Subject: Corded impact wrench for garages and site crews

Hello,

We sell tools to tyre shops, small garages and steel erectors. They want a corded electric impact wrench for wheel nuts and structural bolts, for places that have an outlet but no compressor. It should be a middle-priced tool: cost matters, but it must be worth repairing. We expect to sell 60,000 a year.

It must free nuts that hold at 500 N m, day after day, without the drive end failing, and work equally in both directions. A loose nut should run down quickly, at 2,000 rpm or more. Work comes in bursts of up to 15 seconds. Users lean on the tool with up to 300 N. To get into wheel arches and between beams it may be no longer than 350 mm, and no heavier than 5 kg.

It takes standard 1/2 inch impact sockets (ISO 1174 square, 12.7 mm across flats, at most 0.1 mm under). Sockets must change by hand and not drop off.

Supply is 120 V, 60 Hz from ordinary 15 A outlets. Many are old, with no earth and live and neutral swapped, so it needs a two-pin plug, and both supply wires must be cut off when the user lets go. It must suit UL 62841-1 and 62841-2-2. A 12 mm test finger must reach nothing live, and nothing turning but the drive end and its socket, and the cord must stand pulls of 100 N. Use is indoors or in dry weather, with dust and oil about.

Any motor parts that wear out should be replaceable at a shop counter with a screwdriver, without opening the gearing or the handle.

The maker is a general power-tool factory with moulding, casting, forging, sheet-metal, machining, heat-treatment, winding and electronics departments, and the usual suppliers of powder-metal, rubber and catalogue parts.

Regards,
Purchasing

The designer's answer:

## What 500 N m means in the hand and at the square

Held steadily on a grip 110 mm below the axis, 500 N m would need 500 / 0.11 = 4,500 N at the hand. Only blows can deliver it, with the motor and the hand feeling a small steady torque between them. I add a fifth for a stiff socket on a seized nut and size the striking parts for peaks of about 600 N m.

The square is the standard's. At 12.65 mm across flats and a shear yield of about 900 MPa for hard alloy steel, it is fully plastic at 12.65³ × 900 / 3 = 607 N m, and its rounded corners take a little off that. Its surface yields at 0.208 × 12.65³ × 900 = 379 N m. It only just bears a 600 N m blow, with no reserve for long use.

## Four choices that fix the layout

| Choice | Taken | Rejected, and why |
|---|---|---|
| Motor | Series universal, 8.5 A, 20,000 rpm idling | Induction: at most 3,600 rpm on 60 Hz, so 5.6 times the torque for the same power. If mass follows torque, 1.55 kg of active parts becomes 8.6 kg |
| Striking | Hammer drawn back by balls in V cams against a spring | Swinging dogs in a rigidly driven cage: each blow also stops the rotor, whose inertia through the gear is ½ × 0.6 × 0.0206² × 7.71² = 0.0076 kg m², over 20 times the hammer's. The gears would carry the blow |
| Reduction | One planetary stage, 7.71 to 1 | A 7/54-tooth spur pair puts the output 30.5 mm off the motor's axis and loads one mesh instead of three |
| Shell | Round barrel, end cap, separate handle cover | Two long halves: the seam runs through the motor seat, and worn brushes mean opening everything |

A planetary ratio of 10 would still give 2,000 rpm, but needs a 63-tooth ring instead of 47, 16 mm more across. Everything on one axis comes to 316 mm.

## Storing and releasing a blow

The hammer is 58 mm across and 40 mm long, on a 20 mm spindle. Two 6.35 mm balls tie it to the spindle through V grooves of 36 mm lead; the V's two flanks give both directions. The spring has 69 N/mm and 8 mm of preload, so 552 N at rest.

The lugs overlap the anvil's arms by 6 mm. They let go at (552 + 6 × 69) × 0.036 / 2π = 5.5 N m. Travel ends at 11.5 mm on a spindle collar, 0.5 mm before the cams end, so the balls never hit the groove ends. The spring then pushes 1,345 N, which is 7.7 N m on the spindle and 70 N at the hand. It is still 6.5 mm from solid. Twenty-four 5 mm balls let the hammer turn under the spring.

Two lugs strike together, so the side forces cancel. At 600 N m each carries about 16 kN. The arms meet the lugs flank on flank.

## Gears under the knocks

Seven, 20 and 47 teeth of module 1 give 20,000 / 7.71 = 2,590 rpm. The pinion's teeth are shifted outward by 0.5 mm to reduce undercut. I estimate short knocks of 35 to 100 N m on the spindle as balls pass the cam apex, and up to 170 N m in the first blows out of full speed. Hence R0.5 root fillets on the planets, and a pinion neck hardened with its teeth. The neck is 5.4 mm thick, so 170 N m puts 16 × 170,000 / 7.71 / (π × 5.4³) = 713 MPa of shear on it; its fatigue life isn't shown.

The planet pins are pressed into blind holes. A 26 mm shim laps their ends by 1.5 mm, so a loose pin cannot walk out.

## Grease ahead, air behind, mains shut in

O-rings at anvil and case joint and a felt ring on the rotor keep the grease in. The fan draws air through the cap, over brushes and windings and through a baffle's eye, and blows it out of side vents in the gear box.

With no earth, the tool is double insulated. The armature sits on an insulating liner, an insulating washer separates the commutator from the rear bearing, and a roof in the handle cover shuts in the switch terminals. A three-pole rocker switch opens live and neutral, and reverses the brushes against the field.

## Materials and processes at 60,000 a year

| Pieces | Material and process | What it asks of the shape |
|---|---|---|
| Motor housing, handle cover, end cap | PA6-GF30, injection moulded | Walls near 3 mm, draft, cored bosses |
| Grips | TPE, moulded over housing and cover | A 1 mm recess with a clean edge |
| Hammer case, gear box | A380, pressure die cast, turned | Draft, cored walls, 0.4 mm of stock at the joint faces |
| Anvil | 42CrMo4, forged, machined, hardened, ground | Filleted arms |
| Hammer, spindle | 16MnCr5, forged, machined, case hardened, ground | Tough core; stock on journals |
| Rotor shaft | 42CrMo4, turned, hobbed, hardened | Run-out for the hob |
| Planets, ring gear | Sintered steel, hardened | One outline along the axis; the ring's lugs add a single level |
| Anvil bush | Sintered bronze | Plain sleeve, thick walls |
| Washers, shim | Steel, stamped; running washers hardened | Flat rings |
| Hammer spring | Spring steel wire, coiled, ends ground | Clear of solid length at full travel |
| Fan, baffle, spacer, insulating washer, cord clamp | PA6-GF30, moulded | No undercuts |
| Nose sleeve, bearing boot, cord guard | NBR or TPE, moulded | Small beads that strip off the core |
| Brush holders | Brass guide, bakelite base, stainless strip spring | Inside bends of one thickness |

Bought: motor parts, brushes, switch, terminal strip, cord with plug, bearings, needle cages, balls, pins, circlip, O-rings, socket clip, and screws with their washers. The 6002 bearing must have seals recessed 0.3 mm, or the shim rubs.

## Building from the motor forwards, then the wiring

1. Slide the stator into the housing, where six undrafted ribs grip it. Add spacer, screws and baffle.
2. Insert the finished rotor, then the gear box with ring gear and seals.
3. Build hammer, spring, spindle, balls and planets as one unit, and mesh it by hand.
4. Close the hammer case with four long screws. They also crush four pips on the baffle, which takes up the tolerances back to the stator.
5. Fit brush holders, switch, terminals and cord, then cover, cap and nose sleeve.

## The brief, line by line

| Target | Verdict |
|---|---|
| Free 500 N m | Missed by my estimate, and still to be tested: 270 to 320 N m at the square, depending on the socket. Peaks grow with the root of the energy, so hammer and spring must give each blow (500 / 320)² to (500 / 270)² = 2.4 to 3.4 times as much, at a cost in weight, gear life and current |
| Drive end lasts at 500 N m | Missed for long use: the square's surface yields above 379 N m. No steel tough enough for blows is 600 / 379 = 1.6 times as strong, so some yielding will stay. Either an anvil of better steel outlasts a life test at 600 N m, or the buyer must be asked about a 3/4 in square, with its sockets and a wider bush |
| Both directions | Met in the layout: symmetrical cams, reversing switch. Equal torque is to be tested |
| 2,000 rpm | Met: 2,590, if the motor keeps 20,000 |
| 15 s bursts | To be tested for heating |
| 300 N push | Met in the layout: it goes through spindle and shim to a 6002 bearing, which may carry half its static rating of 2.85 kN, about 1,400 N, along the axis |
| 350 mm, 5 kg | Met as drawn: 316 mm, 4.3 kg. To be checked again with the new hammer and spring, which have 34 mm and 0.7 kg to grow in |
| ISO 1174 square | Met: 12.65 mm, if ground to within 0.05 mm either way; the limits are 12.6 and 12.7 mm |
| Sockets hold and change by hand | To be tested: the clip stands 0.3 mm proud of the flats |
| 15 A outlet | Met with the present blows: 8.5 A rated; hammering is estimated at 9 to 11 A. Open for the stronger ones: a series motor's torque grows with about the square of its current, so this motor and gear would draw 9 × 500 / 320 = 14 A to 11 × 500 / 270 = 20 A, too much for the 12 A switch, the 13 A cord and, at the top, the outlet. Motor, gear, switch and cord must be matched to the new blow |
| Two-pin plug, both wires cut | Met: NEMA 1-15P, and the switch springs to off, where it opens live and neutral |
| UL 62841 | To be tested |
| 12 mm finger | Met: cap slots about 4 mm, side vents under 10 mm |
| 100 N cord pull | To be tested |
| Dry, dusty use | To be tested: the felt holds grease, not water |
| Motor wear parts | Met for the brushes: four screws and the cap reach both, and each braid plugs onto a 4.8 mm tab bent up from its brass guide, where a soldered one would need an iron. Missed for the motor's bearings, which need the gearing opened. Question to the buyer: may a workshop change them? A rotor that parts from its pinion would not help: it cannot pass the bulkhead behind it, and its pressed-on bearings need a puller |
| Middle price, worth repairing | Not costed: the tool's price and that of its repairs must be worked out before release |
| 60,000 a year | The processes suit it, but cycle times and machine hours have still to be worked out |

The first two verdicts pull against each other: a stiffer socket or a stronger blow raises the peak, and above 379 N m the square yields. Other weak spots are the planets' life if the knocks reach the top of my estimate, a pinion contact ratio of only about 1.1, and how much force the baffle's pips keep when warm. The fatigue of planets and pinion neck must be worked out for the new blow's knocks, and the contact ratio at the limits of tolerance; if the fatigue life falls short, the gears need a larger module, which also leaves room for a thicker neck, or wider teeth if only the planets fail; if the contact ratio does, the pinion needs more teeth. The pips' force must be measured after heating.

Open points, none of them in the model that follows:

- Blow energy, and the current it takes: holds up release
- Anvil steel or square: holds up release
- Motor bearings: holds up release until the buyer accepts a workshop change
- Life of planets and pinion neck, the pinion's contact ratio, and the pips' force when warm: hold up release
- Cost of the tool and its repairs, with cycle times and machine hours: holds up release

design.py (build123d, millimetres) builds the pieces and their assembly, and ends with product, the parts list, where each made piece names the folder of its shop programs. Its other words: bodies: what moves as one, the first standing still; joins: how the copies of a body hold; joints: a tree, each at 0 in the pose drawn; holds_by: the pair that keeps a setting, or hand, or load; couples: gears, screws, belts and cables; followers: pushed along until they touch; springs: their two ends; cables: drawn only; order: each copy with the way it comes from, and how far; show: about six seconds of the product at work; stands: false if it is held, hung or bolted down; planet: wheels on a carrier; pushed: stays until it is moved on; yearly: how many are made in a year; spec: the ratings, loads, sizes and flows of such a product; turn: leaves its place by turning; aside: pushed off its place meanwhile. Part 1 of 2:

FILE: design.py
"""Corded electric impact wrench, 1/2 in square drive, 120 V 8.5 A.

Stations (_X) run rearward along the tool's axis from the joint of gear box and motor housing, which is the origin of the shells.
Round pieces are built about Z, which points rearward. A corner of an outline is (u, v) or (u, v, radius).
"""
import math
from functools import cache

from build123d import *

AXIS_Z = 265  # the tool's axis above the floor
DRAFT, CAST_DRAFT = 0.6, 1.5

# Planetary gear
MODULE, SUN_TEETH, PLANET_TEETH, PLANETS = 1, 7, 20, 3
RING_TEETH = SUN_TEETH + 2 * PLANET_TEETH
RATIO = 1 + RING_TEETH / SUN_TEETH
SUN_SHIFT, RING_SHIFT, BACKLASH = 0.5, 0.6, 0.08
SUN_R, ORBIT, PIN_D, PIN_HOLE, PIN_L = 4.8, 14, 5, 4.98, 20
PLANET_X, PLANET_W, PLANET_BORE = -34.85, 10, 8.03  # raceway of a K 5 x 8 x 10 needle cage, which lies in it loose: 0.02 of play on the 5 m6 pin
PLANET_FILLET = 0.5  # at the roots of the teeth, which the hammer's knocks bend both ways
RING_X, RING_W, RING_R, RING_PLAY, RING_LUG, RING_LUGS, KEY_ARC = -36.4, 12.9, 31, 0.1, 3.5, 3, 30
BEARINGS = {"6002": (15, 32, 9), "6001": (12, 28, 8), "608": (8, 22, 7)}
SPINDLE_BEARING_X, FRONT_BEARING_X, REAR_BEARING_X = -19, -5, 129
SPINDLE_SEAT = 32.01  # H7: the 6002 slides in, so that the teeth find their mesh by hand
CARRIER_SHIM = (15.2, 26, 1)  # bore, outside, thickness: it laps the planet pins' ends and keeps them in
SPINDLE_SEAL_D, SEAL_RECESS = 28.2, 0.3  # the 6002's seals lie below its faces, so the shim bears on the inner ring only

# Anvil: 1/2 in driving square to ISO 1174-2
ANVIL_X, SQUARE, SQUARE_L, SQUARE_RUNOUT, JOURNAL_R = -167, 12.65, 23, 2, 9.98
ARM_Z, ANVIL_L, ARM_R, ARM_W, HUB_R, ARM_FILLET, ARM_CORNER = 61, 71, 24.5, 14, 14, 3.5, 2
PILOT_D, PILOT_DEPTH = 10, 9
CLIP_Z, CLIP_W, CLIP_ROOT = 2.4, 2.5, 4.4
ANVIL = [(4.8, 0), (6.2, 1.4), (6.2, 5.3), (8.1, 7.2), (8.1, 21.5), (JOURNAL_R, 24.5), (JOURNAL_R, ARM_Z, 0.8), (HUB_R - 1, ARM_Z), (HUB_R - 1, ANVIL_L)]
BUSH_X, BUSH_L, BUSH_R, BUSH_BORE, BUSH_PRESS = -133, 24.5, 14, 20.06, 0.07  # leaves the anvil 0.6 of end float
BUSH_LEAD = (0.4, 1.5)  # depth and length of the lead-in on bush and seat
ANVIL_WASHER, SEAT_WASHER, FELT = (21.2, 36, 2), (34.6, 47.4, 1.8), (11.2, 24.8, 2)  # bore, outside, thickness; the felt is squeezed by an eighth

# Hammer, cams and spring
HAMMER_X, HAMMER_L, HAMMER_R, HAMMER_BORE = -102, 40, 29, 20.04
LUG_H, LUG_R, LUG_CORNER, SKIRT_R, LUG_FILLET, LUG_ROOT, STRIKE = 6.8, 16, 1, 26, 3.2, 0.5, 37  # STRIKE: from a lug's middle to the arm that it touches, flank on flank
WELL_R, WELL_Z, HUB_Z, RACE_DEPTH = (17, 24), 12, 29, 0.8
ANVIL_TURN = STRIKE + 2  # at rest the arms stand just clear of the lugs
THRUST_BALL, THRUST_BALLS, RACE_R = 5, 24, sum(WELL_R) / 2
CAM_BALL, CAM_R, CAM_LEAD, CAM_ARC, CAM_X, CAM_GROOVE = 6.35, 10, 36, 60, -87.5, 3.25
HAMMER_TRAVEL = 11.5  # to the spindle's collar, 0.5 before the cams end; the lugs overlap the arms by 6
BALL_TURN = 180 * HAMMER_TRAVEL / CAM_LEAD
LAG, GAIN = 66, 25  # degrees that the hammer lags as it leaves the arms, and that a blow gains
SPRING_WIRE, SPRING_D, SPRING_COILS, SPRING_PRELOAD = 6, 47.2, 2.75, 8  # ends ground; 69 N/mm and 550 N: the lugs let go at 5.5 N m
RACE_X = HAMMER_X + WELL_Z - RACE_DEPTH + THRUST_BALL / 2
SPRING_X = RACE_X + THRUST_BALL / 2 + SEAT_WASHER[2]

# Spindle with carrier
SPINDLE_X, CARRIER_Z, CARRIER_R, SPINDLE_L, SUN_HOLE, SUN_HOLE_Z = -103.9, 63.9, 22.5, 93.9, 11, 68.2
POCKET_W, POCKET_H, POCKET_CORNER, POCKET_FLOOR = 27, 10.3, 2.6, 2.5
POCKET_Z = PLANET_X + PLANET_W / 2 - SPINDLE_X
STOP_R, STOP_Z, SEAT_Z, PIN_FLOOR = 13, HAMMER_X + HUB_Z + HAMMER_TRAVEL - SPINDLE_X, CARRIER_Z + 2.5, CARRIER_Z - 1
SPINDLE = [(4.4, 0), (4.97, 0.6), (4.97, 8), (9.4, 8), (JOURNAL_R, 8.6), (JOURNAL_R, STOP_Z, 0.8), (STOP_R, STOP_Z), (STOP_R, CARRIER_Z - 4, 1), (17.3, CARRIER_Z - 4), (17.3, SEAT_Z, 0.5),
           (CARRIER_R, SEAT_Z), (CARRIER_R, CARRIER_Z + PIN_L), (7.505, CARRIER_Z + PIN_L), (7.505, SPINDLE_L - 0.5), (7, SPINDLE_L)]
SPRING_L = SPINDLE_X + SEAT_Z - SPRING_X

# Hammer case, gear box and sleeve
JOINT_X, EAR_X, CAST_STOCK, REGISTER_R, REGISTER_L = -11.5, -22.5, 0.4, 36, 9.5
CASE_SCREWS = [(y, z) for y in (-33.3, 33.3) for z in (-28, 28)]
EAR = [(20, 34.8), (35, 33.8), (39.2, 30.5), (39.2, 25), (35, 19.5), (33, 19.5)]  # (y, z)
CASE = [(10.35, -136), (18.3, -136, 2), (23.8, -127), (30.2, -111, 10), (33.3, -104, 10), (35.3, -75.5), (36.7, -75.5), (39, -48.5), (41.4, -41), (42.2, JOINT_X + CAST_STOCK),
        (35.6, JOINT_X + CAST_STOCK), (34.7, -44), (31.8, -76), (30.1, -103, 8), (26.8, -110), (20.6, -126, 1), (17.8, -126, 1), (17, BUSH_X + BUSH_L - 0.3), (13.7, BUSH_X + BUSH_L - 0.3), (13.2, BUSH_X - 0.1), (10.45, BUSH_X - 0.1)]
BEAD_X, BEAD_W, BEAD_R = -82, 3, 33.9  # groove that keeps the sleeve on
SLEEVE_KEYS, SLEEVE_STRETCH = 4, 1.02
GEAR_BOX = [(30.7, -43), (33.8, -43), (34.4, -20.5), (36.3, -20.5), (36.6, JOINT_X - CAST_STOCK, 0.5), (42.3, JOINT_X - CAST_STOCK), (42.2, -8.3), (39.8, -7), (38.9, 0), (38.75, 3), (35.9, 3),
            (35.4, -7.5, 1), (31.3, -9, 1), (30.9, -16, 1), (19.4, -16, 1), (19, -8), (17.4, -6), (17, 3), (13.7, 3), (13.3, FRONT_BEARING_X + 0.3), (12.1, FRONT_BEARING_X + 0.3), (12, -7.2, 0.5),
            (8.1, -7.2), (8, -9.3), (13.4, -9.3), (13.5, -10.3), (15.3, -10.3), (15.7, -19), (30.1, -19, 1)]
CHIN, CHIN_ARC = [(38, -8.3), (42.2, -8.3), (41.95, CAST_STOCK), (38, CAST_STOCK)], 72  # meets the handle cover's saddle
SPIGOT_R, SPIGOT_L, SEAL_X, SEAL_W, SEAL_R = 38.4, 3, -17.5, 2.5, 34.4
SPIGOT = [(SPIGOT_R - 0.8, SPIGOT_L + 1), (SPIGOT_R, SPIGOT_L - 1), (SPIGOT_R, 0)]  # with a lead-in for the housing
CIRCLIP_R, CIRCLIP_W = 32.5, 2.15  # groove to DIN 472
CIRCLIP_X = RING_X - CIRCLIP_W - 0.25
SLEEVE = [(19.6, -138.5, 3), (22.7, -132.3), (24.1, -131.7), (26.2, -127.5), (32.3, -111), (36, -105, 10), (39.4, CASE[5][1], 3)]
FLUTES = 36

# Motor
SHAFT_X, PINION_L, SHAFT_L = -34.6, 11.5, 171
NECK = [(2.7, PINION_L + 2.5, 1), (2.7, PINION_L + 11.5, 1)]  # where the hob runs out; it is hardened with the teeth
SHAFT = [(SUN_R - 0.5, 0), (SUN_R, 0.5), (SUN_R, PINION_L), *NECK, (6.005, 26.5), (6.005, 37.6), (7, 37.6), (7.29, 38.6), (7.29, 50.1), (6.02, 50.1), (6.02, 124.6), (5.02, 126.6),
         (5.02, 161.6), (4.004, 161.6), (4.004, SHAFT_L - 0.5), (3.5, SHAFT_L)]
FAN_X, FAN_R, FAN_W, FAN_BLADES, FAN_BORE = 4.5, 33, 11, 24, 14.5
STACK_X, STACK_L, STATOR_R, STATOR_BORE, STATOR_SCREW_Z = 38, 50, 35, 42, 31.5
STATOR_SEAT = [(STATOR_R + 0.9, STACK_X), (STATOR_R - 0.03, STACK_X + 3), (STATOR_R - 0.03, STACK_X + STACK_L + 30)]  # six ribs without draft grip the stack from end to end
PIPS, PIP_H, PIP_CRUSH = 4, 1.5, 0.5  # the baffle's pips as moulded; housing, stack, spacer, baffle and spigot scatter by 0.33 together
BAFFLE_X, BAFFLE_L, SHROUD_L, EAR_CORE = SPIGOT_L + PIP_H - PIP_CRUSH, 15, 8, (25.8, 28.6)
COMMUTATOR_X, COMMUTATOR_L, COMMUTATOR_R, LINER_R, LINER_X = 108, 16, 14, 7, REAR_BEARING_X - 2  # the armature's insulating liner runs on under the commutator
INSULATOR = [(4.1, 0), (LINER_R + 0.1, 0), (LINER_R + 0.2, -2.8), (8.6, -2.8), (8.7, -1.2), (13.5, -1.2), (13.45, 0.2), (9.2, 0.2), (8.2, 1.4), (6.1, 1.4), (6, 2), (4.05, 2)]
BOOT = [(10.9, -0.8), (12.58, -0.8), (12.58, 7.4), (11.9, 8.6), (9.5, 8.6), (9.5, 7), (10.95, 7), (10.95, 0), (10.4, 0)]  # as moulded; its lip snaps over the bearing, and it is then 0.15 tight in the pocket
BOOT_POCKET = [(13.2, 19.5), (12.58, 20.7), (12.51, 28.5)]
KNURLS = [(FAN_X, FAN_W), (STACK_X, STACK_L), (COMMUTATOR_X, COMMUTATOR_L)]  # station and length of each knurled seat; drawn smooth
SPACER_L = STACK_X - BAFFLE_X - BAFFLE_L
BAFFLE = [(36.1, 0), (38.1, 0), (37.9, BAFFLE_L), (22, BAFFLE_L), (22.1, BAFFLE_L - 2), (35.9, BAFFLE_L - 2, 1)]
SPACER = [(36.1, 0), (37.9, 0), (37.65, SPACER_L), (27.2, SPACER_L), (27.3, SPACER_L - 2), (35.9, SPACER_L - 2)]
BRUSH, BASE_T, GUIDE_T, GUIDE_Y, GUIDE_SPAN = (6.5, 17.5, 10), 3.5, 0.5, (15.5, 23, 31), 26
GUIDE_SIDE, GUIDE_H = BRUSH[0] / 2 + 0.1, BRUSH[2] + 0.2
WINDOW_H = GUIDE_H - 3
TAB_W, TAB_L, TAB_Y = 4.8, 6.4, 20.4  # push-on tab for the brush's braid, in the guide's own 0.5 sheet
HOLDER_SCREWS = [(-9, 19.25), (9, 19.25)]
STRIP, TANG, TAIL, HOOK_R, ARM = (0.3, 3), 1.9, 2.1, 1.3, 11  # flat coil brush spring
SPIRAL = [3.6 + 0.25 * k for k in range(8)]  # radii of its half turns
HOOK = 90 + math.degrees(math.atan(HOOK_R / TANG))
POST = (9.7, COMMUTATOR_R + BRUSH[1] + STRIP[0] / 2 - SPIRAL[-1] - 0.25, BASE_T + (BRUSH[2] - STRIP[1]) / 2)
PARKING_PEG, SLOT_SKEW = (8.2, 33.3), 10  # the slot is skewed so that the tang bears at both ends

# Motor housing and end cap: outlines (x, radius) and side pattern (x, z)
WALL, RELIEF, BEVEL, CAP_X, BULKHEAD = 2.8, 0.6, 1.1, 109, 3
BARREL = [(-40, 41.7), (CAP_X, 40.3), (130, 40), (142, 35), (150.5, 17)]
BORE_R, CROWN, CROWN_ARC, CROWN_END = 38.5, 1.4, 60, 133
KEEL_Z, KEEL = -27, [(-34, 15.5), (-27, 22.7), (-3, 23.2), (20, 25.5), (CAP_X, 24.3), (119, 24), (126.5, 20), (127, 10)]
CAP_BACK = [(100, 60), (136, 60), (142.3, 29), (149, 2), (149, -9), (141, -30.4), (135, -60), (100, -60)]
CAP_SCREWS = [(side * y, z) for side in (-1, 1) for y, z in ((17, 27), (21, -23.6))]
CAP_FLOOR, GRILLE, CAP_LIP = 4, [-20, -11, -2, 7, 16], (72.6, 74.7, 2)
EAR_ENDS = [[(-2, 10), (21.3, 10), (35, 23), (36, 30.4), (29, 37), (-2, 37)], [(-2, -17), (22, -17), (35.3, -25, 7), (35.3, -36, 6), (-2, -36)]]
NAME_PANEL = [(28, 15.9, 1.5), (100.2, 15.9, 3), (106, 0.8, 2), (68.5, -16.8, 12), (33.4, 4.3, 4)]
BAND = [(-3, -2.2, 0.1), (29.3, -2.2, 4), (68.9, -23.8, 14), (131.5, 4.8, 20), (140.5, 3.5, 1), (140.5, -11.8, 1), (133.5, -9.6, 14), (98.4, -25.5, 20), (67.5, -25.5, 16), (29.1, -2.6, 4), (-3, -2.6, 0.1)]
GILL = [(28.6, -7, 0.5), (56, -23.3, 0.3), (45.4, -23.3, 5), (31.4, -14, 4)]
GILL_CORE = [(31.6, -10.8, 0.3), (41, -16.4, 0.3), (38, -16.4, 2), (32.6, -13.2, 1)]
LINES = [[(-3, 16.5), (23, 16.5, 15), (35, 22.7, 8), (137, 22.7)], [(34, 30), (129, 30)], [(-3, -16.3), (28.3, -16.3, 10), (48.5, -30, 14), (130, -30)]]
BAND_LINE = [(CAP_X, -10.6), (131, -0.8, 16), (139.5, -2)]
DUCT_LINE = [(25, -36), (121, -36)]

# Handle: outlines (x, half width, z) and grips (x, z)
HANDLE_WALL, GRIP_SEAT, GRIP_PROUD, LEAN, SEAM_TOP = 3.2, 1, 0.4, 10, (20.6, -38)
HANDLE_BACK = [(61, 19.5, -33), (60, 19.4, -44), (56.5, 19.2, -51), (52, 19, -56.5), (50.5, 18.9, -63), (52.5, 18.7, -72), (55.9, 18.5, -84), (58.4, 18.4, -97), (60.1, 18.3, -111), (61.2, 18.2, -126),
               (61.7, 18.3, -141), (61.8, 19, -153), (60.8, 19.6, -163), (57.3, 18.5, -174), (54.5, 17, -182)]
HANDLE_FRONT = [(-5, 19.5, -33), (-3.2, 19.1, -53), (-0.8, 18.7, -76), (0.9, 18.4, -96), (1.2, 18.3, -104), (6, 18.3, -109), (13.3, 18.3, -113), (16, 18.3, -119), (16, 18.2, -129), (17.7, 18.3, -138),
                (20.8, 18.6, -147), (22.7, 19, -154), (20.5, 19.4, -159), (16, 19.6, -163), (12.3, 19.4, -168), (11.6, 18.5, -175), (11.8, 17, -182)]
SOLE = [(-40, -20), (80, -20), (80, -174.2), (29.7, -178.6), (26.7, -178.6), (-40, -158.5)]
FLOOR = [(-40, -20), (80, -20), (80, -173.3), (44.5, -173.9), (21.5, -173.5), (-40, -155)]
BACK_GRIP = [(25.5, -48), (34.4, -48), (41.5, -39.5), (106, -39.5), (106, -60), (70, -60), (70, -151), (45.5, -161.5), (42.7, -145), (49, -135, 4), (41, -93, 4), (32.2, -88)]
FRONT_GRIP = [(0, -110), (21.7, -92.8, 3), (28, -96.7, 3), (34.6, -136.6, 3), (29.4, -143.9, 2), (38, -151), (39.2, -157.5), (5, -169), (0, -169)]
FINGER_PAD = [(10, -131), (27.4, -121.8, 2), (30, -135.9, 3), (15, -152)]
THUMB_REST = [(20, -49, 1), (7.5, -49, 2), (22.6, -83.5, 4), (26.4, -85.3, 0.5)]
FOOT_LINES = {-1: [(19, -173), (42.7, -166.5)], 1: [(43.6, -166.2), (56.5, -160.8)]}
TOE_LINE, BEZEL_LINE, BROW_LINE = [(21.5, -169), (39, -162.7)], [(2.4, -52), (3.3, -58.7, 20), (5.9, -96.4, 15), (5.3, -100.5)], [(-25, -46), (-3, -46)]
HANDLE_SCREWS = [(0, -112.5), (-9.5, -156), (9.5, -156)]
PIVOT, ROCK, ROCKER_W = (4, -77), 8, 18
ROCKER = [(1.5, 24.6), (-7, 24.6, 20), (-21, 22.5, 4), (-15.7, 9, 14), (-19.7, -0.5, 5), (-15.3, -10.6, 14), (-20, -23.5, 3), (-4, -25.3, 20), (1.5, -25.3), (2.6, -17), (4.6, 0), (2.6, 17)]
SWITCH, SWITCH_X = (22, 23, 34), PIVOT[0] + 5
SHELF_X, ROOF_Z, LIP = 18, -46.7, (3, 1.8, 1.5)  # LIP: its two faces under the handle's skin, and its length
CORD_X, CORD_D, TERMINAL_Z, CLAMP_Z, CLAMP_Y, CLAMP_W, CLAMP_T, COLLAR_Z = 42.5, 8, -127.5, -145, 7.5, 7.2, 5.5, -170.3
TOOTH_W, TOOTH_BITE, SADDLE_BITE, RIB_BITE = 2, 2.3, 1.3, 0.8  # seated on its bosses, the clamp takes a quarter off the cord's section
RIB_X, RIB_PITCH, JAW_R = CORD_X - 0.5, 8, 0.9  # its tooth kinks the cord between two ribs; all edges that bite are rounded
TERMINAL_X, CLAMP_X = CORD_X + 3.4, CORD_X - CORD_D / 2 + TOOTH_BITE
GUARD = [(4.1, 0), (10.4, 0), (10.4, -3), (8.5, -3), (7, -60, 1.5), (4.7, -60)]
UP = (Align.CENTER, Align.CENTER, Align.MIN)


def path(corners, close=False):
    radii = [c[2] if len(c) > 2 else 0 for c in corners]
    with BuildLine() as line:
        if any(radii):
            FilletPolyline([c[:2] for c in corners], radius=radii if close else radii[1:-1], close=close)
        else:
            Polyline([c[:2] for c in corners], close=close)
    return line.wire()


def shape(corners):
    face = Face(path(corners, close=True))
    return face if face.normal_at().Z > 0 else -face


def stripe(corners):
    face = Face(path(corners).offset_2d(0.2))
    return face if face.normal_at().Z > 0 else -face


def turned(corners, arc=360):
    """An outline (r, z) revolved about Z."""
    with BuildPart() as round_piece:
        with BuildSketch(Plane.XZ):
            add(shape(corners))
        revolve(axis=Axis.Z, revolution_arc=arc)
    return round_piece.solid()


def on_centre(corners):
    return [(0, corners[0][1]), *corners, (0, corners[-1][1])]


def ring(bore, outside, thickness, z=0):
    return turned([(bore / 2, z), (outside / 2, z), (outside / 2, z + thickness), (bore / 2, z + thickness)])


def drilled(d, mouth, bottom):
    """A hole along Z with the point of a 140 degree drill."""
    point = math.copysign(d / 2 * math.tan(math.radians(20)), bottom - mouth)
    return turned([(0, mouth), (d / 2, mouth), (d / 2, bottom), (0, bottom + point)])


def pin(d, tip, root, y=0, z=0, draft=DRAFT):
    """A boss or core pin along X, d across at its tip."""
    length = abs(root - tip)
    return Solid.make_cone(d / 2, d / 2 + length * math.tan(math.radians(draft)), length, Plane((tip, y, z), z_dir=(root - tip, 0, 0)))


def rib(width, height, tip, root, y=0, z=0, draft=DRAFT):
    """A rib or pocket along X, width by height at its tip."""
    grow = 2 * abs(root - tip) * math.tan(math.radians(draft))
    return Solid.make_loft([Wire.make_rect(width + g, height + g, Plane.YZ.offset(x)).moved(Pos(0, y, z)) for x, g in ((tip, 0), (root, grow))], ruled=True)


def across(*faces):
    """Side outlines (x, z) carried through the whole tool."""
    return [Solid.extrude(Plane.XZ.offset(60) * face, (0, 120, 0)) for face in faces]


def ridged(corners):
    """A side outline (x, z) carried to both sides, with draft from the middle."""
    with BuildPart() as prism:
        with BuildSketch(Plane.XZ):
            add(shape(corners))
        extrude(amount=45, taper=1)
        mirror(about=Plane.XZ)
    return prism.part

def gear(teeth, root, tip, thickness):
    """An involute outline of 20 degrees, with a tooth on +X."""
    base = MODULE * teeth / 2 * math.cos(math.radians(20))
    involute = lambda r: math.tan(a := math.acos(base / r)) - a
    half = lambda r: thickness / (MODULE * teeth) + involute(MODULE * teeth / 2) - involute(max(r, base))
    polar = lambda r, a: (r * math.cos(a), r * math.sin(a))
    pitch, start = 2 * math.pi / teeth, max(root, base)
    radii = [start + (tip - start) * k / 4 for k in range(5)]
    with BuildLine() as teeth_line:
        for a in (k * pitch for k in range(teeth)):
            for side in (-1, 1):
                Spline([polar(r, a + side * half(r)) for r in radii])
                if root < base:
                    Line(polar(root, a + side * half(base)), polar(base, a + side * half(base)))
            ThreePointArc(polar(tip, a - half(tip)), polar(tip, a), polar(tip, a + half(tip)))
            ThreePointArc(polar(root, a + half(root)), polar(root, a + pitch / 2), polar(root, a + pitch - half(root)))
    return Face(teeth_line.wire())


def tooth(shift):
    return MODULE * (math.pi / 2 + 2 * shift * math.tan(math.radians(20)))


# ---- Impact mechanism


def arms():
    with BuildSketch() as plan:
        Rectangle(2 * ARM_R + 2, ARM_W)
        Circle(ARM_R, mode=Mode.INTERSECT)
        fillet(plan.vertices(), ARM_CORNER)
        Circle(HUB_R)
        fillet([v for v in plan.vertices() if abs(v.X) < HUB_R and abs(abs(v.Y) - ARM_W / 2) < 0.01], ARM_FILLET)
    return plan.face()

def make_anvil():
    with BuildPart() as anvil:
        add(turned(on_centre(ANVIL)))
        with BuildSketch(Plane.XY.offset(ARM_Z)):
            add(arms())
        extrude(amount=ANVIL_L - ARM_Z)
        flat = Solid.extrude(Plane.XZ.offset(12) * shape([(SQUARE / 2, 0), (12, 0), (12, SQUARE_L), (SQUARE / 2, SQUARE_L, SQUARE_RUNOUT)]), (0, 24, 0))
        with PolarLocations(0, 4, ANVIL_TURN):
            add(flat, mode=Mode.SUBTRACT)
        add(ring(2 * CLIP_ROOT, 14, CLIP_W, CLIP_Z), mode=Mode.SUBTRACT)
        add(drilled(PILOT_D, ANVIL_L, ANVIL_L - PILOT_DEPTH), mode=Mode.SUBTRACT)
    return anvil.part


def make_anvil_bush(stock=0):
    with BuildPart() as bush:
        add(ring(BUSH_BORE - 2 * stock, 2 * BUSH_R + BUSH_PRESS + 2 * stock, BUSH_L))
        add(turned(on_centre([(11.42, 0), (11.22, 2.1)])), mode=Mode.SUBTRACT)  # seat of the O-ring, which it squeezes by a tenth
        if not stock:
            chamfer(bush.edges().filter_by(GeomType.CIRCLE).group_by(Axis.Z)[0].sort_by(SortBy.RADIUS)[-1], *BUSH_LEAD, reference=bush.faces().sort_by(Axis.Z)[0])
    return bush.part


def arm_room():
    """The hammer's front pocket, between its two lugs."""
    with BuildSketch() as lug:
        Circle(SKIRT_R + 1)
        Circle(LUG_R, mode=Mode.SUBTRACT)
        apex = ARM_W / 2 / math.sin(math.radians(STRIKE))
        add(shape([(apex, 0), *[(apex + 40 * math.cos(math.radians(STRIKE)), side * 40 * math.sin(math.radians(STRIKE))) for side in (-1, 1)]]), mode=Mode.INTERSECT)
        fillet([v for v in lug.vertices() if math.hypot(v.X, v.Y) < LUG_R + 0.1 and abs(v.Y) > 1], LUG_CORNER)
    with BuildSketch() as room:
        Circle(SKIRT_R)
        with PolarLocations(0, 2):
            add(lug.sketch, mode=Mode.SUBTRACT)
        fillet([v for v in room.vertices() if math.hypot(v.X, v.Y) > SKIRT_R - 0.1 and abs(v.Y) > 1], LUG_FILLET)
    return room.face()


def cam_point(angle, z, way, r=CAM_R):
    """A cam ball's centre at an angle from the apex of the V, which lies on +Y at z."""
    return Vector(-r * math.sin(math.radians(angle)), r * math.cos(math.radians(angle)), z + way * CAM_LEAD * abs(angle) / 360)


def make_hammer():
    apex = CAM_X - HAMMER_X
    with BuildPart() as ramp:
        with BuildSketch(Plane.YZ):
            with Locations((CAM_R, apex)):
                Ellipse(CAM_GROOVE, CAM_GROOVE * math.hypot(1, CAM_LEAD / (2 * math.pi * (CAM_R + 1))))
                Rectangle(2 * CAM_GROOVE, 8, align=(Align.CENTER, Align.MAX))
        sweep(path=Edge.make_helix(CAM_LEAD, CAM_LEAD / 4, CAM_R, (0, 0, apex), (0, 0, -1)).rotate(Axis.Z, -90), is_frenet=True)
    with BuildPart() as hammer:
        add(turned([(HAMMER_BORE / 2, 0), (HAMMER_R - 1, 0), (HAMMER_R, 1), (HAMMER_R, HAMMER_L - 1), (HAMMER_R - 1, HAMMER_L), (WELL_R[1], HAMMER_L), (WELL_R[1], WELL_Z),
                    (WELL_R[0], WELL_Z), (WELL_R[0], HUB_Z), (HAMMER_BORE / 2 + 1, HUB_Z), (HAMMER_BORE / 2, HUB_Z - 1)]))
        with Locations((0, 0, RACE_X - HAMMER_X)):
            Torus(RACE_R, THRUST_BALL / 2, mode=Mode.SUBTRACT)
        with BuildSketch():
            add(arm_room())
        extrude(amount=LUG_H, mode=Mode.SUBTRACT)
        fillet(hammer.faces().filter_by(Axis.Z).filter_by_position(Axis.Z, LUG_H - 0.1, LUG_H + 0.1)[0].outer_wire().edges(), LUG_ROOT)
        for flank in (ramp.part, ramp.part.mirror(Plane.YZ)):  # two V ramps, open to the front
            for turn in (0, 180):
                add(flank.rotate(Axis.Z, turn), mode=Mode.SUBTRACT)
    return hammer.part


def make_spindle():
    apex = CAM_X - SPINDLE_X
    with BuildPart() as pocket:
        with BuildSketch(Plane.YZ.offset(POCKET_FLOOR)):
            with Locations((0, POCKET_Z)):
                RectangleRounded(POCKET_W, POCKET_H, POCKET_CORNER)
        extrude(amount=CARRIER_R)
    with BuildPart() as spindle:
        add(turned(on_centre(SPINDLE)))
        add(drilled(SUN_HOLE, SPINDLE_L, SUN_HOLE_Z), mode=Mode.SUBTRACT)
        with PolarLocations(0, PLANETS):
            add(pocket.part, mode=Mode.SUBTRACT)
        with PolarLocations(ORBIT, PLANETS):
            add(drilled(PIN_HOLE, SPINDLE_L, PIN_FLOOR), mode=Mode.SUBTRACT)
        for turn in (0, 180):  # two V grooves
            with Locations([cam_point(turn + a, apex, 0) + (0, 0, CAM_LEAD * abs(a) / 360) for a in (-CAM_ARC, 0, CAM_ARC)]):
                Sphere(CAM_GROOVE + 0.03, rotation=(0, 0, turn - 90), mode=Mode.SUBTRACT)
            for end in (-CAM_ARC, CAM_ARC):
                leg = Edge.make_spline([cam_point(end * k / 6, apex, 1) for k in range(7)]).rotate(Axis.Z, turn)
                add(Solid.sweep(Face(Wire.make_circle(CAM_GROOVE, Plane(leg @ 0, cam_point(turn, 0, 0).cross(leg % 0).cross(leg % 0) * -1, leg % 0))), leg, is_frenet=True), mode=Mode.SUBTRACT)
    return spindle.part


def make_hammer_spring():
    return ring(SPRING_D - 2 * SPRING_WIRE, SPRING_D, SPRING_L)


def make_anvil_washer():
    return ring(*ANVIL_WASHER)


def make_spring_seat():
    return ring(*SEAT_WASHER)


# ---- Gear


def planet_outline():
    pitch_r = MODULE * PLANET_TEETH / 2
    root_r = pitch_r - 1.25 * MODULE
    with BuildSketch() as teeth:
        add(gear(PLANET_TEETH, root_r, pitch_r + MODULE, tooth(0) - BACKLASH))
        fillet([v for v in teeth.vertices() if math.hypot(v.X, v.Y) < root_r + 0.1], PLANET_FILLET)
    return teeth.face()


def make_planet(bore=PLANET_BORE):
    with BuildPart() as planet:
        with BuildSketch():
            add(planet_outline())
            Circle(bore / 2, mode=Mode.SUBTRACT)
        extrude(amount=PLANET_W)
    return planet.part


def make_carrier_shim():
    return ring(*CARRIER_SHIM)


def ring_bore():
    pitch_r = MODULE * (RING_TEETH / 2 + RING_SHIFT)
    return gear(RING_TEETH, pitch_r - MODULE, pitch_r + 1.2 * MODULE, tooth(RING_SHIFT)).rotate(Axis.Z, 180 / RING_TEETH)


def keys(inner, outer, arc, foot, height, turn=0):
    """The tapered sectors that key the ring gear in the gear box."""
    with BuildPart() as sectors:
        with BuildSketch(Plane.XY.offset(foot)):
            with PolarLocations(0, RING_LUGS, turn):
                add(Face.revolve(Edge.make_line((inner, 0), (outer, 0)), arc, Axis.Z).rotate(Axis.Z, -arc / 2))
        extrude(amount=abs(height), dir=(0, 0, height), taper=6)
    return sectors.part


def make_ring_gear():
    with BuildPart() as wheel:
        with BuildSketch():
            Circle(RING_R - RING_PLAY)
            add(ring_bore(), mode=Mode.SUBTRACT)
        extrude(amount=RING_W)
        add(keys(26, 29.8, 360 / RING_LUGS - KEY_ARC + 1, RING_W, RING_LUG, 180 / RING_LUGS))
    return wheel.part


def make_felt_seal():
    return ring(*FELT)


# ---- Hammer case, gear box and sleeve


def ears(foot, tip, draft):
    """The four screw ears, along Z."""
    with BuildPart() as four:
        with BuildSketch(Plane.XY.offset(foot)):
            add(shape([(z, y) for y, z in [*EAR, (30, 23), (22, 30.5)]]))
            mirror(about=Plane.XZ)
            mirror(about=Plane.YZ)
        extrude(amount=abs(tip - foot), dir=(0, 0, tip - foot), taper=draft)
    return four.part


def cored_ear_holes(narrow, wide):
    return [Solid.make_cone(2.6, 3, abs(wide - narrow), Plane((z, y, narrow), z_dir=(0, 0, wide - narrow))) for y, z in CASE_SCREWS]


def sleeve_keys():
    """Grooves in the case's nose, which ribs in the sleeve fill.."""
    with BuildPart() as grooves:
        for z, floor, width in ((-112, 31.6, 6.4), (BEAD_X - 2, 33, 5)):
            with BuildSketch(Plane.XY.offset(z)):
                Polygon((floor, -width / 2), (40, -width / 2), (40, width / 2), (floor, width / 2), align=None)
        loft(ruled=True)
    return [place * grooves.part for place in PolarLocations(0, SLEEVE_KEYS)]


@cache
def case_casting():
    face = JOINT_X + CAST_STOCK
    with BuildPart() as case:
        add(turned(CASE))
        add(ears(face, EAR_X, CAST_DRAFT) - Solid.make_cylinder(38, 20, Plane.XY.offset(-30)))
        with BuildSketch(Plane.XY.offset(face)):
            with Locations((41.5, 0)):
                Rectangle(7, 8)
        extrude(amount=-26.3, taper=CAST_DRAFT)  # lug that locates the handle cover
        for y, z in CASE_SCREWS:  # room for the screw heads
            add(Solid.make_cone(5.2, 6.9, 54, Plane((z, y, EAR_X), z_dir=(0, 0, -1))), mode=Mode.SUBTRACT)
        add([*cored_ear_holes(EAR_X, face), *sleeve_keys()], mode=Mode.SUBTRACT)
    return case.part


def make_hammer_case():
    mouth = BUSH_X + BUSH_L
    with BuildPart() as case:
        add(case_casting())
        add(turned(on_centre([(BUSH_R, BUSH_X), (BUSH_R, mouth - BUSH_LEAD[1]), (BUSH_R + BUSH_LEAD[0], mouth), (20, mouth), (20, JOINT_X - REGISTER_L), (REGISTER_R, JOINT_X - REGISTER_L),
                              (REGISTER_R, JOINT_X - 1.5), (REGISTER_R + 0.6, JOINT_X), (60, JOINT_X), (60, 0)])), mode=Mode.SUBTRACT)
        add(ring(2 * BEAD_R, 80, BEAD_W, BEAD_X), mode=Mode.SUBTRACT)
    return case.part


@cache
def gear_box_casting():
    with BuildPart() as vent:
        with BuildSketch(Plane.XY.offset(SPIGOT_L)):
            with Locations((0, 38)):
                Rectangle(38, 20)
        extrude(amount=-9.3, taper=14)
        for z, y, half in ((-6.3, 38.3, 16.3), (-9.5, 41.4, 15.8)):  # funnel
            with BuildSketch(Plane.XY.offset(z)):
                Polygon((-half, y - 3), (0, y), (half, y - 3), (half, 46), (-half, 46), align=None)
        loft(ruled=True)
        with BuildSketch(Plane.XY.offset(-10)):
            with Locations((-7, 38), (7, 38)):
                Rectangle(3.3, 14)
        extrude(amount=14, taper=3, mode=Mode.SUBTRACT)  # two posts
    with BuildPart() as box:
        add(turned(GEAR_BOX))
        add(ears(JOINT_X - CAST_STOCK, CAST_STOCK, CAST_DRAFT) - Solid.make_cylinder(38, 20, Plane.XY.offset(-15)))
        add(turned(CHIN, CHIN_ARC), rotation=(0, 0, -CHIN_ARC / 2))
        add(keys(26, 32.5, KEY_ARC, -19, RING_X + RING_W + 19 - CAST_STOCK))
        with PolarLocations(0, 2):
            add(vent.part, mode=Mode.SUBTRACT)
        add(cored_ear_holes(JOINT_X - CAST_STOCK, CAST_STOCK), mode=Mode.SUBTRACT)
    return box.part


def make_gear_box():
    spindle_w, rotor_d = BEARINGS["6002"][2], BEARINGS["6001"][1]
    seat, register = RING_X + RING_W, REGISTER_R - 0.03
    with BuildPart() as box:
        add(gear_box_casting())
        add(turned(on_centre([(RING_R, -44), (RING_R, seat), (SPINDLE_SEAT / 2, seat), (SPINDLE_SEAT / 2, SPINDLE_BEARING_X + spindle_w)])), mode=Mode.SUBTRACT)
        add(ring(60, 2 * CIRCLIP_R, CIRCLIP_W, CIRCLIP_X), mode=Mode.SUBTRACT)
        add(turned([(register - 0.6, -20.5), (60, -20.5), (60, JOINT_X), (register, JOINT_X), (register, -19.3)]), mode=Mode.SUBTRACT)
        add(ring(2 * SEAL_R, 80, SEAL_W, SEAL_X), mode=Mode.SUBTRACT)
        add(turned([*SPIGOT, (60, 0), (60, SPIGOT_L + 1)]), mode=Mode.SUBTRACT)
        add(turned(on_centre([(rotor_d / 2, FRONT_BEARING_X), (rotor_d / 2, SPIGOT_L)])), mode=Mode.SUBTRACT)
    return box.part


def sleeve_room():
    """As moulded: the case stretches its rear band, with the bead."""
    bead = [(34.85, BEAD_X + 0.2), (BEAD_R, BEAD_X + 0.2), (BEAD_R, BEAD_X + BEAD_W - 1.2), (35.1, BEAD_X + BEAD_W - 0.1)]
    band = [(r / SLEEVE_STRETCH, z) for r, z in [*bead, CASE[5]]]
    return turned(on_centre([(13, SLEEVE[0][1]), (13, CASE[0][1]), *CASE[1:5], (34.1, BEAD_X - 10), *band])) - sleeve_keys()


def sleeve_windows():
    with BuildPart() as windows:
        with BuildSketch(Plane.XY.offset(-127)):
            with PolarLocations(0, 4):
                add(shape([(11.5, 11.5), (40, 11.5), (11.5, 40)]))
        extrude(amount=16.5)
    return windows.part


def make_nose_sleeve():
    with BuildPart() as pad:
        for z, top, foot in ((-132.5, 22.5, 19), (-131, 25.2, 19.5), (-120, 31.2, 26.5), (-108, 35.2, 31.5), (-105.5, 35.4, 33)):
            with BuildSketch(Plane.XY.offset(z)):
                Polygon((foot - 2, -11.4), (foot, -11.4), (top, -7.3), (top, 7.3), (foot, 11.4), (foot - 2, 11.4), align=None)
        loft(ruled=True)
    with BuildPart() as flute:
        with BuildSketch(Plane((35.5, 0, -104.5), (0, 1, 0), (1, 0, -0.08))):
            add(shape([(0, -1, 0.3), (1.2, 5, 8), (1.2, 18, 1), (-1.2, 18, 1), (-1.2, 5, 8)]))
        extrude(amount=2.4, taper=-40)
    with BuildPart() as sleeve:
        add(turned(on_centre(SLEEVE)))
        with PolarLocations(0, 4):
            add(pad.part)
        add([sleeve_room(), sleeve_windows()], mode=Mode.SUBTRACT)
        with PolarLocations(0, FLUTES):
            add(flute.part, mode=Mode.SUBTRACT)
    return sleeve.part


# ---- Motor


def make_rotor_shaft():
    with BuildPart() as shaft:
        add(turned(on_centre(SHAFT)))
        with BuildSketch():
            Circle(SUN_R + 1)
            add(gear(SUN_TEETH, MODULE * (SUN_TEETH / 2 - 1.25 + SUN_SHIFT), SUN_R + 0.05, tooth(SUN_SHIFT)), mode=Mode.SUBTRACT)
        extrude(amount=NECK[0][1] + 1, mode=Mode.SUBTRACT)
    return shaft.part


def make_fan(bore=(FAN_BORE, FAN_BORE)):
    with BuildPart() as fan:
        add(turned([(bore[0] / 2, 0), (FAN_R, 0), (FAN_R - 0.05, 2), (10.2, 2, 1), (10, FAN_W), (bore[1] / 2, FAN_W)]))
        with BuildSketch(Plane.XY.offset(2)):
            with PolarLocations(FAN_R - 6.3, FAN_BLADES):
                Rectangle(12, 1.5)
        extrude(amount=FAN_W - 2, taper=1)
    return fan.part


def make_air_baffle():
    with BuildPart() as baffle:
        with GridLocations(2 * EAR_CORE[1], 2 * EAR_CORE[0], 2, 2):
            Cone(2.85, 2.75, 4, align=UP)  # lugs that key it in the housing
        Cylinder(BAFFLE[0][0] + 1, 4, align=UP, mode=Mode.SUBTRACT)
        add(turned(BAFFLE))
        with PolarLocations(BAFFLE[0][0] + 1, PIPS, 180 / PIPS):
            Cone(0.8, 0.3, PIP_H, rotation=(180, 0, 0), align=UP)  # the gear box's spigot crushes these pips, clear of its vents, and so clamps baffle and spacer against the stack
    return baffle.part


def make_stator_spacer():
    with BuildPart() as spacer:
        add(turned(SPACER))
        with Locations([(side * STATOR_SCREW_Z, 0, SPACER_L - SHROUD_L) for side in (-1, 1)]):  # shrouds between the coils and the screw heads, which bear on the stack
            Cone(5, 5.1, SHROUD_L, align=UP)
            Cone(4, 3.9, SHROUD_L, align=UP, mode=Mode.SUBTRACT)
    return spacer.part


def make_insulating_washer():
    return turned(INSULATOR)


def make_bearing_boot():
    return turned(BOOT)

def make_brush_base():
    with BuildPart() as base:
        with BuildSketch():
            add(shape([(GUIDE_SPAN / 2, GUIDE_Y[0], 1), (GUIDE_SPAN / 2, 31.5, 3), (9.2, 34.9, 2), (-4, 34.9, 3), (-GUIDE_SPAN / 2, 29, 3), (-GUIDE_SPAN / 2, GUIDE_Y[0], 1)]))
        extrude(amount=BASE_T, taper=1)
        with Locations(HOLDER_SCREWS):
            Cylinder(1.6, BASE_T, align=UP, mode=Mode.SUBTRACT)
        with Locations(POST[:2]):
            Cone(2.5, 2.3, POST[2] + STRIP[1] + 1, align=UP)
        with Locations(PARKING_PEG):
            Cone(1.25, 1, POST[2] + 1.5, align=UP)  # the spring's arm is lifted behind it for a change of brush
        with BuildSketch(Plane.XY.offset(POST[2])):
            with Locations(POST[:2]):
                Rectangle(6, 1.1, rotation=180 - HOOK + SLOT_SKEW)
        extrude(amount=5, taper=-1, mode=Mode.SUBTRACT)  # slot for the spring's tang
    return base.part


def make_brush_guide():
    """A hat section over the brush."""
    side, top, t = GUIDE_SIDE, GUIDE_H, GUIDE_T
    half = [(side + t, top + t, 2 * t), (side + t, t, t), (GUIDE_SPAN / 2, t), (GUIDE_SPAN / 2, 0), (side, 0, 2 * t), (side, top, t)]
    with BuildPart() as guide:
        with BuildSketch(Plane.XZ.offset(-GUIDE_Y[2])):
            add(shape([*half, *[(-c[0], *c[1:]) for c in reversed(half)]]))
        extrude(amount=GUIDE_Y[2] - GUIDE_Y[0])
        with Locations((0, GUIDE_Y[1])):
            Box(30, 11, WINDOW_H, align=(Align.CENTER, Align.MIN, Align.MIN), mode=Mode.SUBTRACT)  # way for the spring's arm
        edge, tip = -GUIDE_SPAN / 2, 2 * t + TAB_L
        with BuildSketch(Plane.XZ.offset(-TAB_Y - TAB_W / 2)):  # tab, bent up at the flange's edge, away from the spring
            add(shape([(edge + 1, 0), (edge + 1, t), (edge - t, t, t), (edge - t, tip), (edge - 2 * t, tip), (edge - 2 * t, 0, 2 * t)]))
        extrude(amount=TAB_W)
        with Locations(HOLDER_SCREWS):
            Cylinder(1.6, t, align=UP, mode=Mode.SUBTRACT)
    return guide.part

def make_brush_spring():
    heading = Vector(1, 0).rotate(Axis.Z, 180 - HOOK)
    with BuildLine() as coil:
        leg = Line(heading * -TAIL, heading * TANG)
        for radius, angle in [(HOOK_R, HOOK), *[(r, 180) for r in SPIRAL]]:
            leg = JernArc(leg @ 1, leg % 1, radius, angle)
        Line(leg @ 1, leg @ 1 + leg % 1 * ARM)
    return Solid.sweep(Face(Wire.make_rect(STRIP[1], STRIP[0], Plane(heading * -TAIL + (0, 0, STRIP[1] / 2), (0, 0, 1), heading))), coil.wire())


# ---- Housing, cap and handle


def along_x(outline, inset, arc=360):
    """A barrel about X, inset from its outline (x, r), whose last four points are the poles of its rounded end."""
    points = [Vector(x, 0, r) for x, r in [(outline[0][0], 0), *outline, (outline[-1][0], 0)]]
    inward = [(b - a).normalized().cross(Vector(0, -1, 0)) for a, b in zip(points, points[1:])]
    points = [p + (a + b) * inset / (1 + a.dot(b)) for p, a, b in zip(points[1:], inward, inward[1:])]
    with BuildLine() as half:
        Polyline((points[-1], (points[-1].X, 0), (points[0].X, 0), *points[:-3]))
        Bezier(points[-4:])
    return Solid.revolve(Face(half.wire()).rotate(Axis.X, -arc / 2), arc, Axis.X)


def keel(inset):
    return Location((0, 0, KEEL_Z), (180, 0, 0)) * along_x(KEEL, inset)


def recess(face, outer, floor):
    """A side outline (x, z) sunk into both sides of a body, with a bevel from its outer surface down to the floor."""
    def rim(grow, height):
        edges = []
        for edge in face.outer_wire().order_edges():
            count = 3 + int(edge.length / 8)
            spots = [edge @ t + (edge % t).cross(Vector(0, 0, 1)) * grow for t in (k / (count - 1) for k in range(count))]
            edges.append(Edge.make_spline([Vector(p.X, height(p), p.Y) for p in spots], parameters=list(range(count))))
        return Wire(edges)

    def on(body, lift):
        return lambda p: body.find_intersection_points(Axis((p.X, 60, p.Y), (0, -1, 0)))[0][0].Y + lift

    cutter = Solid.make_loft([rim(BEVEL, lambda p: 50), rim(BEVEL, on(outer, 0.2)), rim(0, on(floor, -0.2)), rim(0, lambda p: 1)], ruled=True) - floor
    return [cutter, cutter.mirror(Plane.XZ)]


def dimples(first, angle, pitch, length, depth):
    """Three half-round dimples in a row, facing left and right in turn."""
    outline = [(-length / 2, -depth / 2, 0.3), (length / 2, -depth / 2, 0.3), (length / 4, depth / 2, 2), (-length / 4, depth / 2, 2)]
    return [Pos(first) * Rot(0, 0, angle) * Pos(k * pitch, 0) * Rot(0, 0, 180 * k) * shape(outline) for k in range(3)]


@cache
def patterned_body():
    """The outside of housing and cap, with name panel, band and lines."""
    shallow = [shape(NAME_PANEL), shape(BAND), shape(GILL), *map(stripe, LINES)]
    deep = [shape(GILL_CORE), stripe(BAND_LINE), *dimples((82.6, -20.4), 25, 10.3, 8, 1.6)]
    with BuildPart() as body:
        add(along_x(BARREL, -CROWN, CROWN_ARC))
        split(bisect_by=Plane.YZ.offset(CROWN_END), keep=Keep.BOTTOM)
        add([along_x(BARREL, 0), keel(0)])
        for faces, top in ((shallow, 0), (deep, RELIEF)):
            add([cutter for face in faces for cutter in recess(face, along_x(BARREL, top), along_x(BARREL, top + RELIEF))], mode=Mode.SUBTRACT)
        add(recess(stripe(DUCT_LINE), keel(0), keel(RELIEF)), mode=Mode.SUBTRACT)
    return body.part


def seam(z):
    return SEAM_TOP[0] + (SEAM_TOP[1] - z) * math.tan(math.radians(LEAN))


def cover_zone():
    """All that lies on the handle cover's side of the seam."""
    return across(shape([(-80, SEAM_TOP[1] + 1.2), SEAM_TOP, (seam(-220), -220), (-80, -220)]))[0]


def seam_lips(inner, outer, length, past=0):
    """Two strips that run down the seam and stand forward of it.."""
    rows = [(half, z + past * (k == 0) - past * (z < -160)) for k, (_, half, z) in enumerate(HANDLE_BACK[3:-2])]
    outline = [(seam(z) + 0.5, half - inset, z) for inset, run in ((inner, rows), (outer, rows[::-1])) for half, z in run]
    strip = Solid.extrude(Face(Wire.make_polygon(outline)), (-length - 0.5, 0, 0))
    return [strip, strip.mirror(Plane.XZ)]


@cache
def handle(side, inset):
    """The back (side 1) or front (side -1) of the handle, lofted through D sections that reach a little past the seam."""
    outline, sections = Edge.make_spline([Vector(p) for p in (HANDLE_BACK if side > 0 else HANDLE_FRONT)]), []
    for k in range(41):
        at, way = outline @ (k / 40), outline % (k / 40)
        at += Vector(way.Z, 0, -way.X).normalized() * side * inset
        root, half = seam(at.Z) - side * (1.5 + inset / 4), at.Y - inset
        crest = root + (at.X - root) * 16 / 15
        poles = [(root, half), (crest, half - 0.04 * abs(crest - root)), (crest, 0.7 * half)]
        poles = [(x, y, at.Z) for x, y in poles] + [(x, -y, at.Z) for x, y in reversed(poles)]
        sections.append(Wire([Edge.make_bezier(*poles), Edge.make_line(poles[-1], poles[0])]))
    return Solid.make_loft(sections)


def handle_outside(side, *details):
    sunk = [cutter for face in (stripe(FOOT_LINES[side]), *details) for cutter in recess(face, handle(side, 0), handle(side, GRIP_SEAT))]
    return (handle(side, 0) & ridged(SOLE)) - sunk


def grip_outline(side):
    return shape(BACK_GRIP) if side > 0 else shape(FRONT_GRIP) - shape(FINGER_PAD)


def grip_zone(side):
    return across(grip_outline(side))[0]


def divider():
    """The barrel's wall over the wire duct."""
    return pin(81, -1, CAP_X + 1)


def guard_hole():
    return Solid.make_cylinder(8.6, 20, Plane((CORD_X, 0, COLLAR_Z - 23)))


def switch_pocket():
    return Pos(SWITCH_X + SWITCH[0] / 2, 0, PIVOT[1]) * rib(SWITCH[1] + 0.3, SWITCH[2] + 0.3, SWITCH[0] / 2 + 0.1, -SWITCH[0] / 2 - 0.1)


def switch_shelves(width):
    return [rib(width, 2.6, SHELF_X, 70, 0, PIVOT[1] + side * (SWITCH[2] / 2 + 0.8)) - switch_pocket() for side in (-1, 1)]


def cord_seat(bite, width, z=CLAMP_Z):
    """The cord's way through a jaw that pushes it rearward (or forward), with both mouths rounded."""
    r, half = CORD_D / 2, width / 2
    return Pos(CORD_X + bite, 0, z) * turned(on_centre([(r + 2, -half - 0.2), (r, -half, JAW_R), (r, half, JAW_R), (r + 2, half + 0.2)]))


@cache
def housing_outside():
    with BuildPart() as ear:
        with BuildSketch(Plane.YZ):
            add(shape(EAR))
        extrude(amount=40)
        mirror(about=Plane.XZ)
        mirror(about=Plane.XY)
    with BuildPart() as body:
        add(patterned_body())
        add([ear.part & ridged(end) for end in EAR_ENDS])
        add(handle_outside(1, *dimples((38.7, -106.3), -80, 10.5, 8, 1.8)))
        Box(CAP_X, 200, 500, align=(Align.MIN, Align.CENTER, Align.CENTER), mode=Mode.INTERSECT)
        add(cover_zone() - divider(), mode=Mode.SUBTRACT)
    return body.part


@cache
def housing_room():
    """The inside of handle and wire duct.."""
    with BuildPart() as room:
        add(handle(1, HANDLE_WALL) & across(shape(FLOOR))[0])
        add(keel(WALL) & across(shape([(15, -20), (CAP_X + 1, -20), (CAP_X + 1, -60), (15, -60)]))[0])
        add([divider(), across(shape([(0, -20), (CAP_X + 1, -20), (CAP_X + 1, SEAM_TOP[1] - 1.3), (0, SEAM_TOP[1])]))[0]], mode=Mode.SUBTRACT)
        add([pin(8, 20, 70, y, z) for y, z in HANDLE_SCREWS], mode=Mode.SUBTRACT)
        add([*switch_shelves(50), rib(50, 1.6, SWITCH_X + SWITCH[0] + 0.1, 70, 0, PIVOT[1])], mode=Mode.SUBTRACT)
        add([rib(50, 1.6, TERMINAL_X - 1.8, 70, 0, TERMINAL_Z + side * 5.5) - rib(16.8, 20, TERMINAL_X, 30, 0, TERMINAL_Z) for side in (-1, 1)], mode=Mode.SUBTRACT)
        add([rib(50, TOOTH_W, RIB_X, 70, 0, z) - cord_seat(-RIB_BITE, TOOTH_W, z) for z in (CLAMP_Z - RIB_PITCH / 2, CLAMP_Z + RIB_PITCH / 2)], mode=Mode.SUBTRACT)
        add([pin(5, TERMINAL_X, 70, 0, TERMINAL_Z), *[rib(5.8, CLAMP_W, CLAMP_X, 70, side * CLAMP_Y, CLAMP_Z) for side in (-1, 1)]], mode=Mode.SUBTRACT)
        add(collar_rib(1), mode=Mode.SUBTRACT)
    return room.part


@cache
def make_motor_housing():
    stack_end, inner = STACK_X + STACK_L, CAP_X - BULKHEAD
    posts = [*CAP_SCREWS, (0, STATOR_SCREW_Z), (0, -STATOR_SCREW_Z)]
    holders = [(side * y, z) for z, y in HOLDER_SCREWS for side in (-1, 1)]
    stator_seat = turned(on_centre(STATOR_SEAT)).rotate(Axis.Y, 90)
    with BuildPart() as bore:
        add(pin(2 * (BORE_R - inner * math.tan(math.radians(DRAFT))), inner, -1))
        for y, z in posts:
            add(pin(8, stack_end, CAP_X, y, z), mode=Mode.SUBTRACT)
            with Locations(Rot(-math.degrees(math.atan2(y, z)), 0, 0)):
                add(rib(1.3, 6, STACK_X + 0.5, CAP_X, 0, STATOR_R + 2) - stator_seat, mode=Mode.SUBTRACT)
        add([pin(5.6, 93, CAP_X, y, z) for y, z in holders], mode=Mode.SUBTRACT)
        add([pin(5.4, 29.5, -1, math.copysign(EAR_CORE[0], y), math.copysign(EAR_CORE[1], z)) for y, z in CASE_SCREWS])  # cores the ears out
    with BuildPart() as bridge:  # carries the rear bearing
        add(turned([(16.4, 0), (19.6, 0), (19, 22.5, 2), (15, 22.5), (15, 19.5), (16.1, 19.5)]))
        with BuildSketch():
            with PolarLocations(0, 2):
                Polygon((0, 0), (30, -22), (30, 22), align=None)
        extrude(amount=25, taper=DRAFT, mode=Mode.INTERSECT)
        add(turned([(15.6, 19.5), (15.3, 31, 2), (0, 31), (0, 28.5), *reversed(BOOT_POCKET)]))
    with BuildPart() as housing:
        add(housing_outside())
        add([bore.part, housing_room()], mode=Mode.SUBTRACT)
        add([*seam_lips(*LIP), *[shelf & cover_zone() for shelf in switch_shelves(SWITCH[1] - 1)]])
        add(ring(*CAP_LIP, CAP_X).rotate(Axis.Y, 90) - [pin(12.6, CAP_X + 3, CAP_X - 1, y, z) for y, z in CAP_SCREWS])  # pilots the end cap
        add(pin(32.8, CAP_X, inner - 1), mode=Mode.SUBTRACT)
        add(Location((CAP_X, 0, 0), (0, 90, 0)) * bridge.part)
        add([rib(18, 4.5, CAP_X, inner, 0, side * 23) for side in (-1, 1)], mode=Mode.SUBTRACT)  # ways for air and leads
        add([pin(3.1, stack_end + 2.5, CAP_X + 1, y, z) for y, z in CAP_SCREWS], mode=Mode.SUBTRACT)
        add([pin(3, CAP_X + 1, stack_end - 1, y, z) for y, z in posts[4:]], mode=Mode.SUBTRACT)
        add([pin(2.1, 94.3, CAP_X + 1, y, z) for y, z in holders], mode=Mode.SUBTRACT)
        add([pin(3.3, 32, -1, y, z) for y, z in CASE_SCREWS], mode=Mode.SUBTRACT)
        add([pin(6, seam(z) - 2.2, seam(z) + 2, y, z) for y, z in HANDLE_SCREWS])  # spigots for the cover
        add([pin(3, seam(z) + (15 if y else 21), 20, y, z) for y, z in HANDLE_SCREWS], mode=Mode.SUBTRACT)
        add([pin(2.2, 55, 30, side * CLAMP_Y, CLAMP_Z) for side in (-1, 1)], mode=Mode.SUBTRACT)
        add([pin(1.7, 57, 40, 0, TERMINAL_Z), guard_hole()], mode=Mode.SUBTRACT)
        add(grip_zone(1) - keel(GRIP_SEAT) - handle(1, GRIP_SEAT), mode=Mode.SUBTRACT)
    return housing.part


def collar_rib(side):
    """The rib over the cord guard's collar, with its notch for the cord."""
    x = seam(COLLAR_Z)
    return rib(50, 2, x - 2 * side, x + 40 * side, 0, COLLAR_Z + 1.1) - rib(9, 9, CORD_X + 4.5 * side, x - 5 * side, 0, COLLAR_Z)


def trigger_window():
    return rib(ROCKER_W + 1, 51.6, SWITCH_X, -41, 0, PIVOT[1] - 0.4)


def cover_wells():
    return [pin(8, seam(z) - 6, -41, y, z) for y, z in HANDLE_SCREWS]


def case_room():
    """The cover's saddle under the hammer case, and the notch for the case's lug."""
    return [pin(84.8, -40, 30), rib(8.4, 10, -40, -20, 0, -40.2)]


def guard_way():
    return rib(17.3, 10, CORD_X, 50, 0, COLLAR_Z - 8)
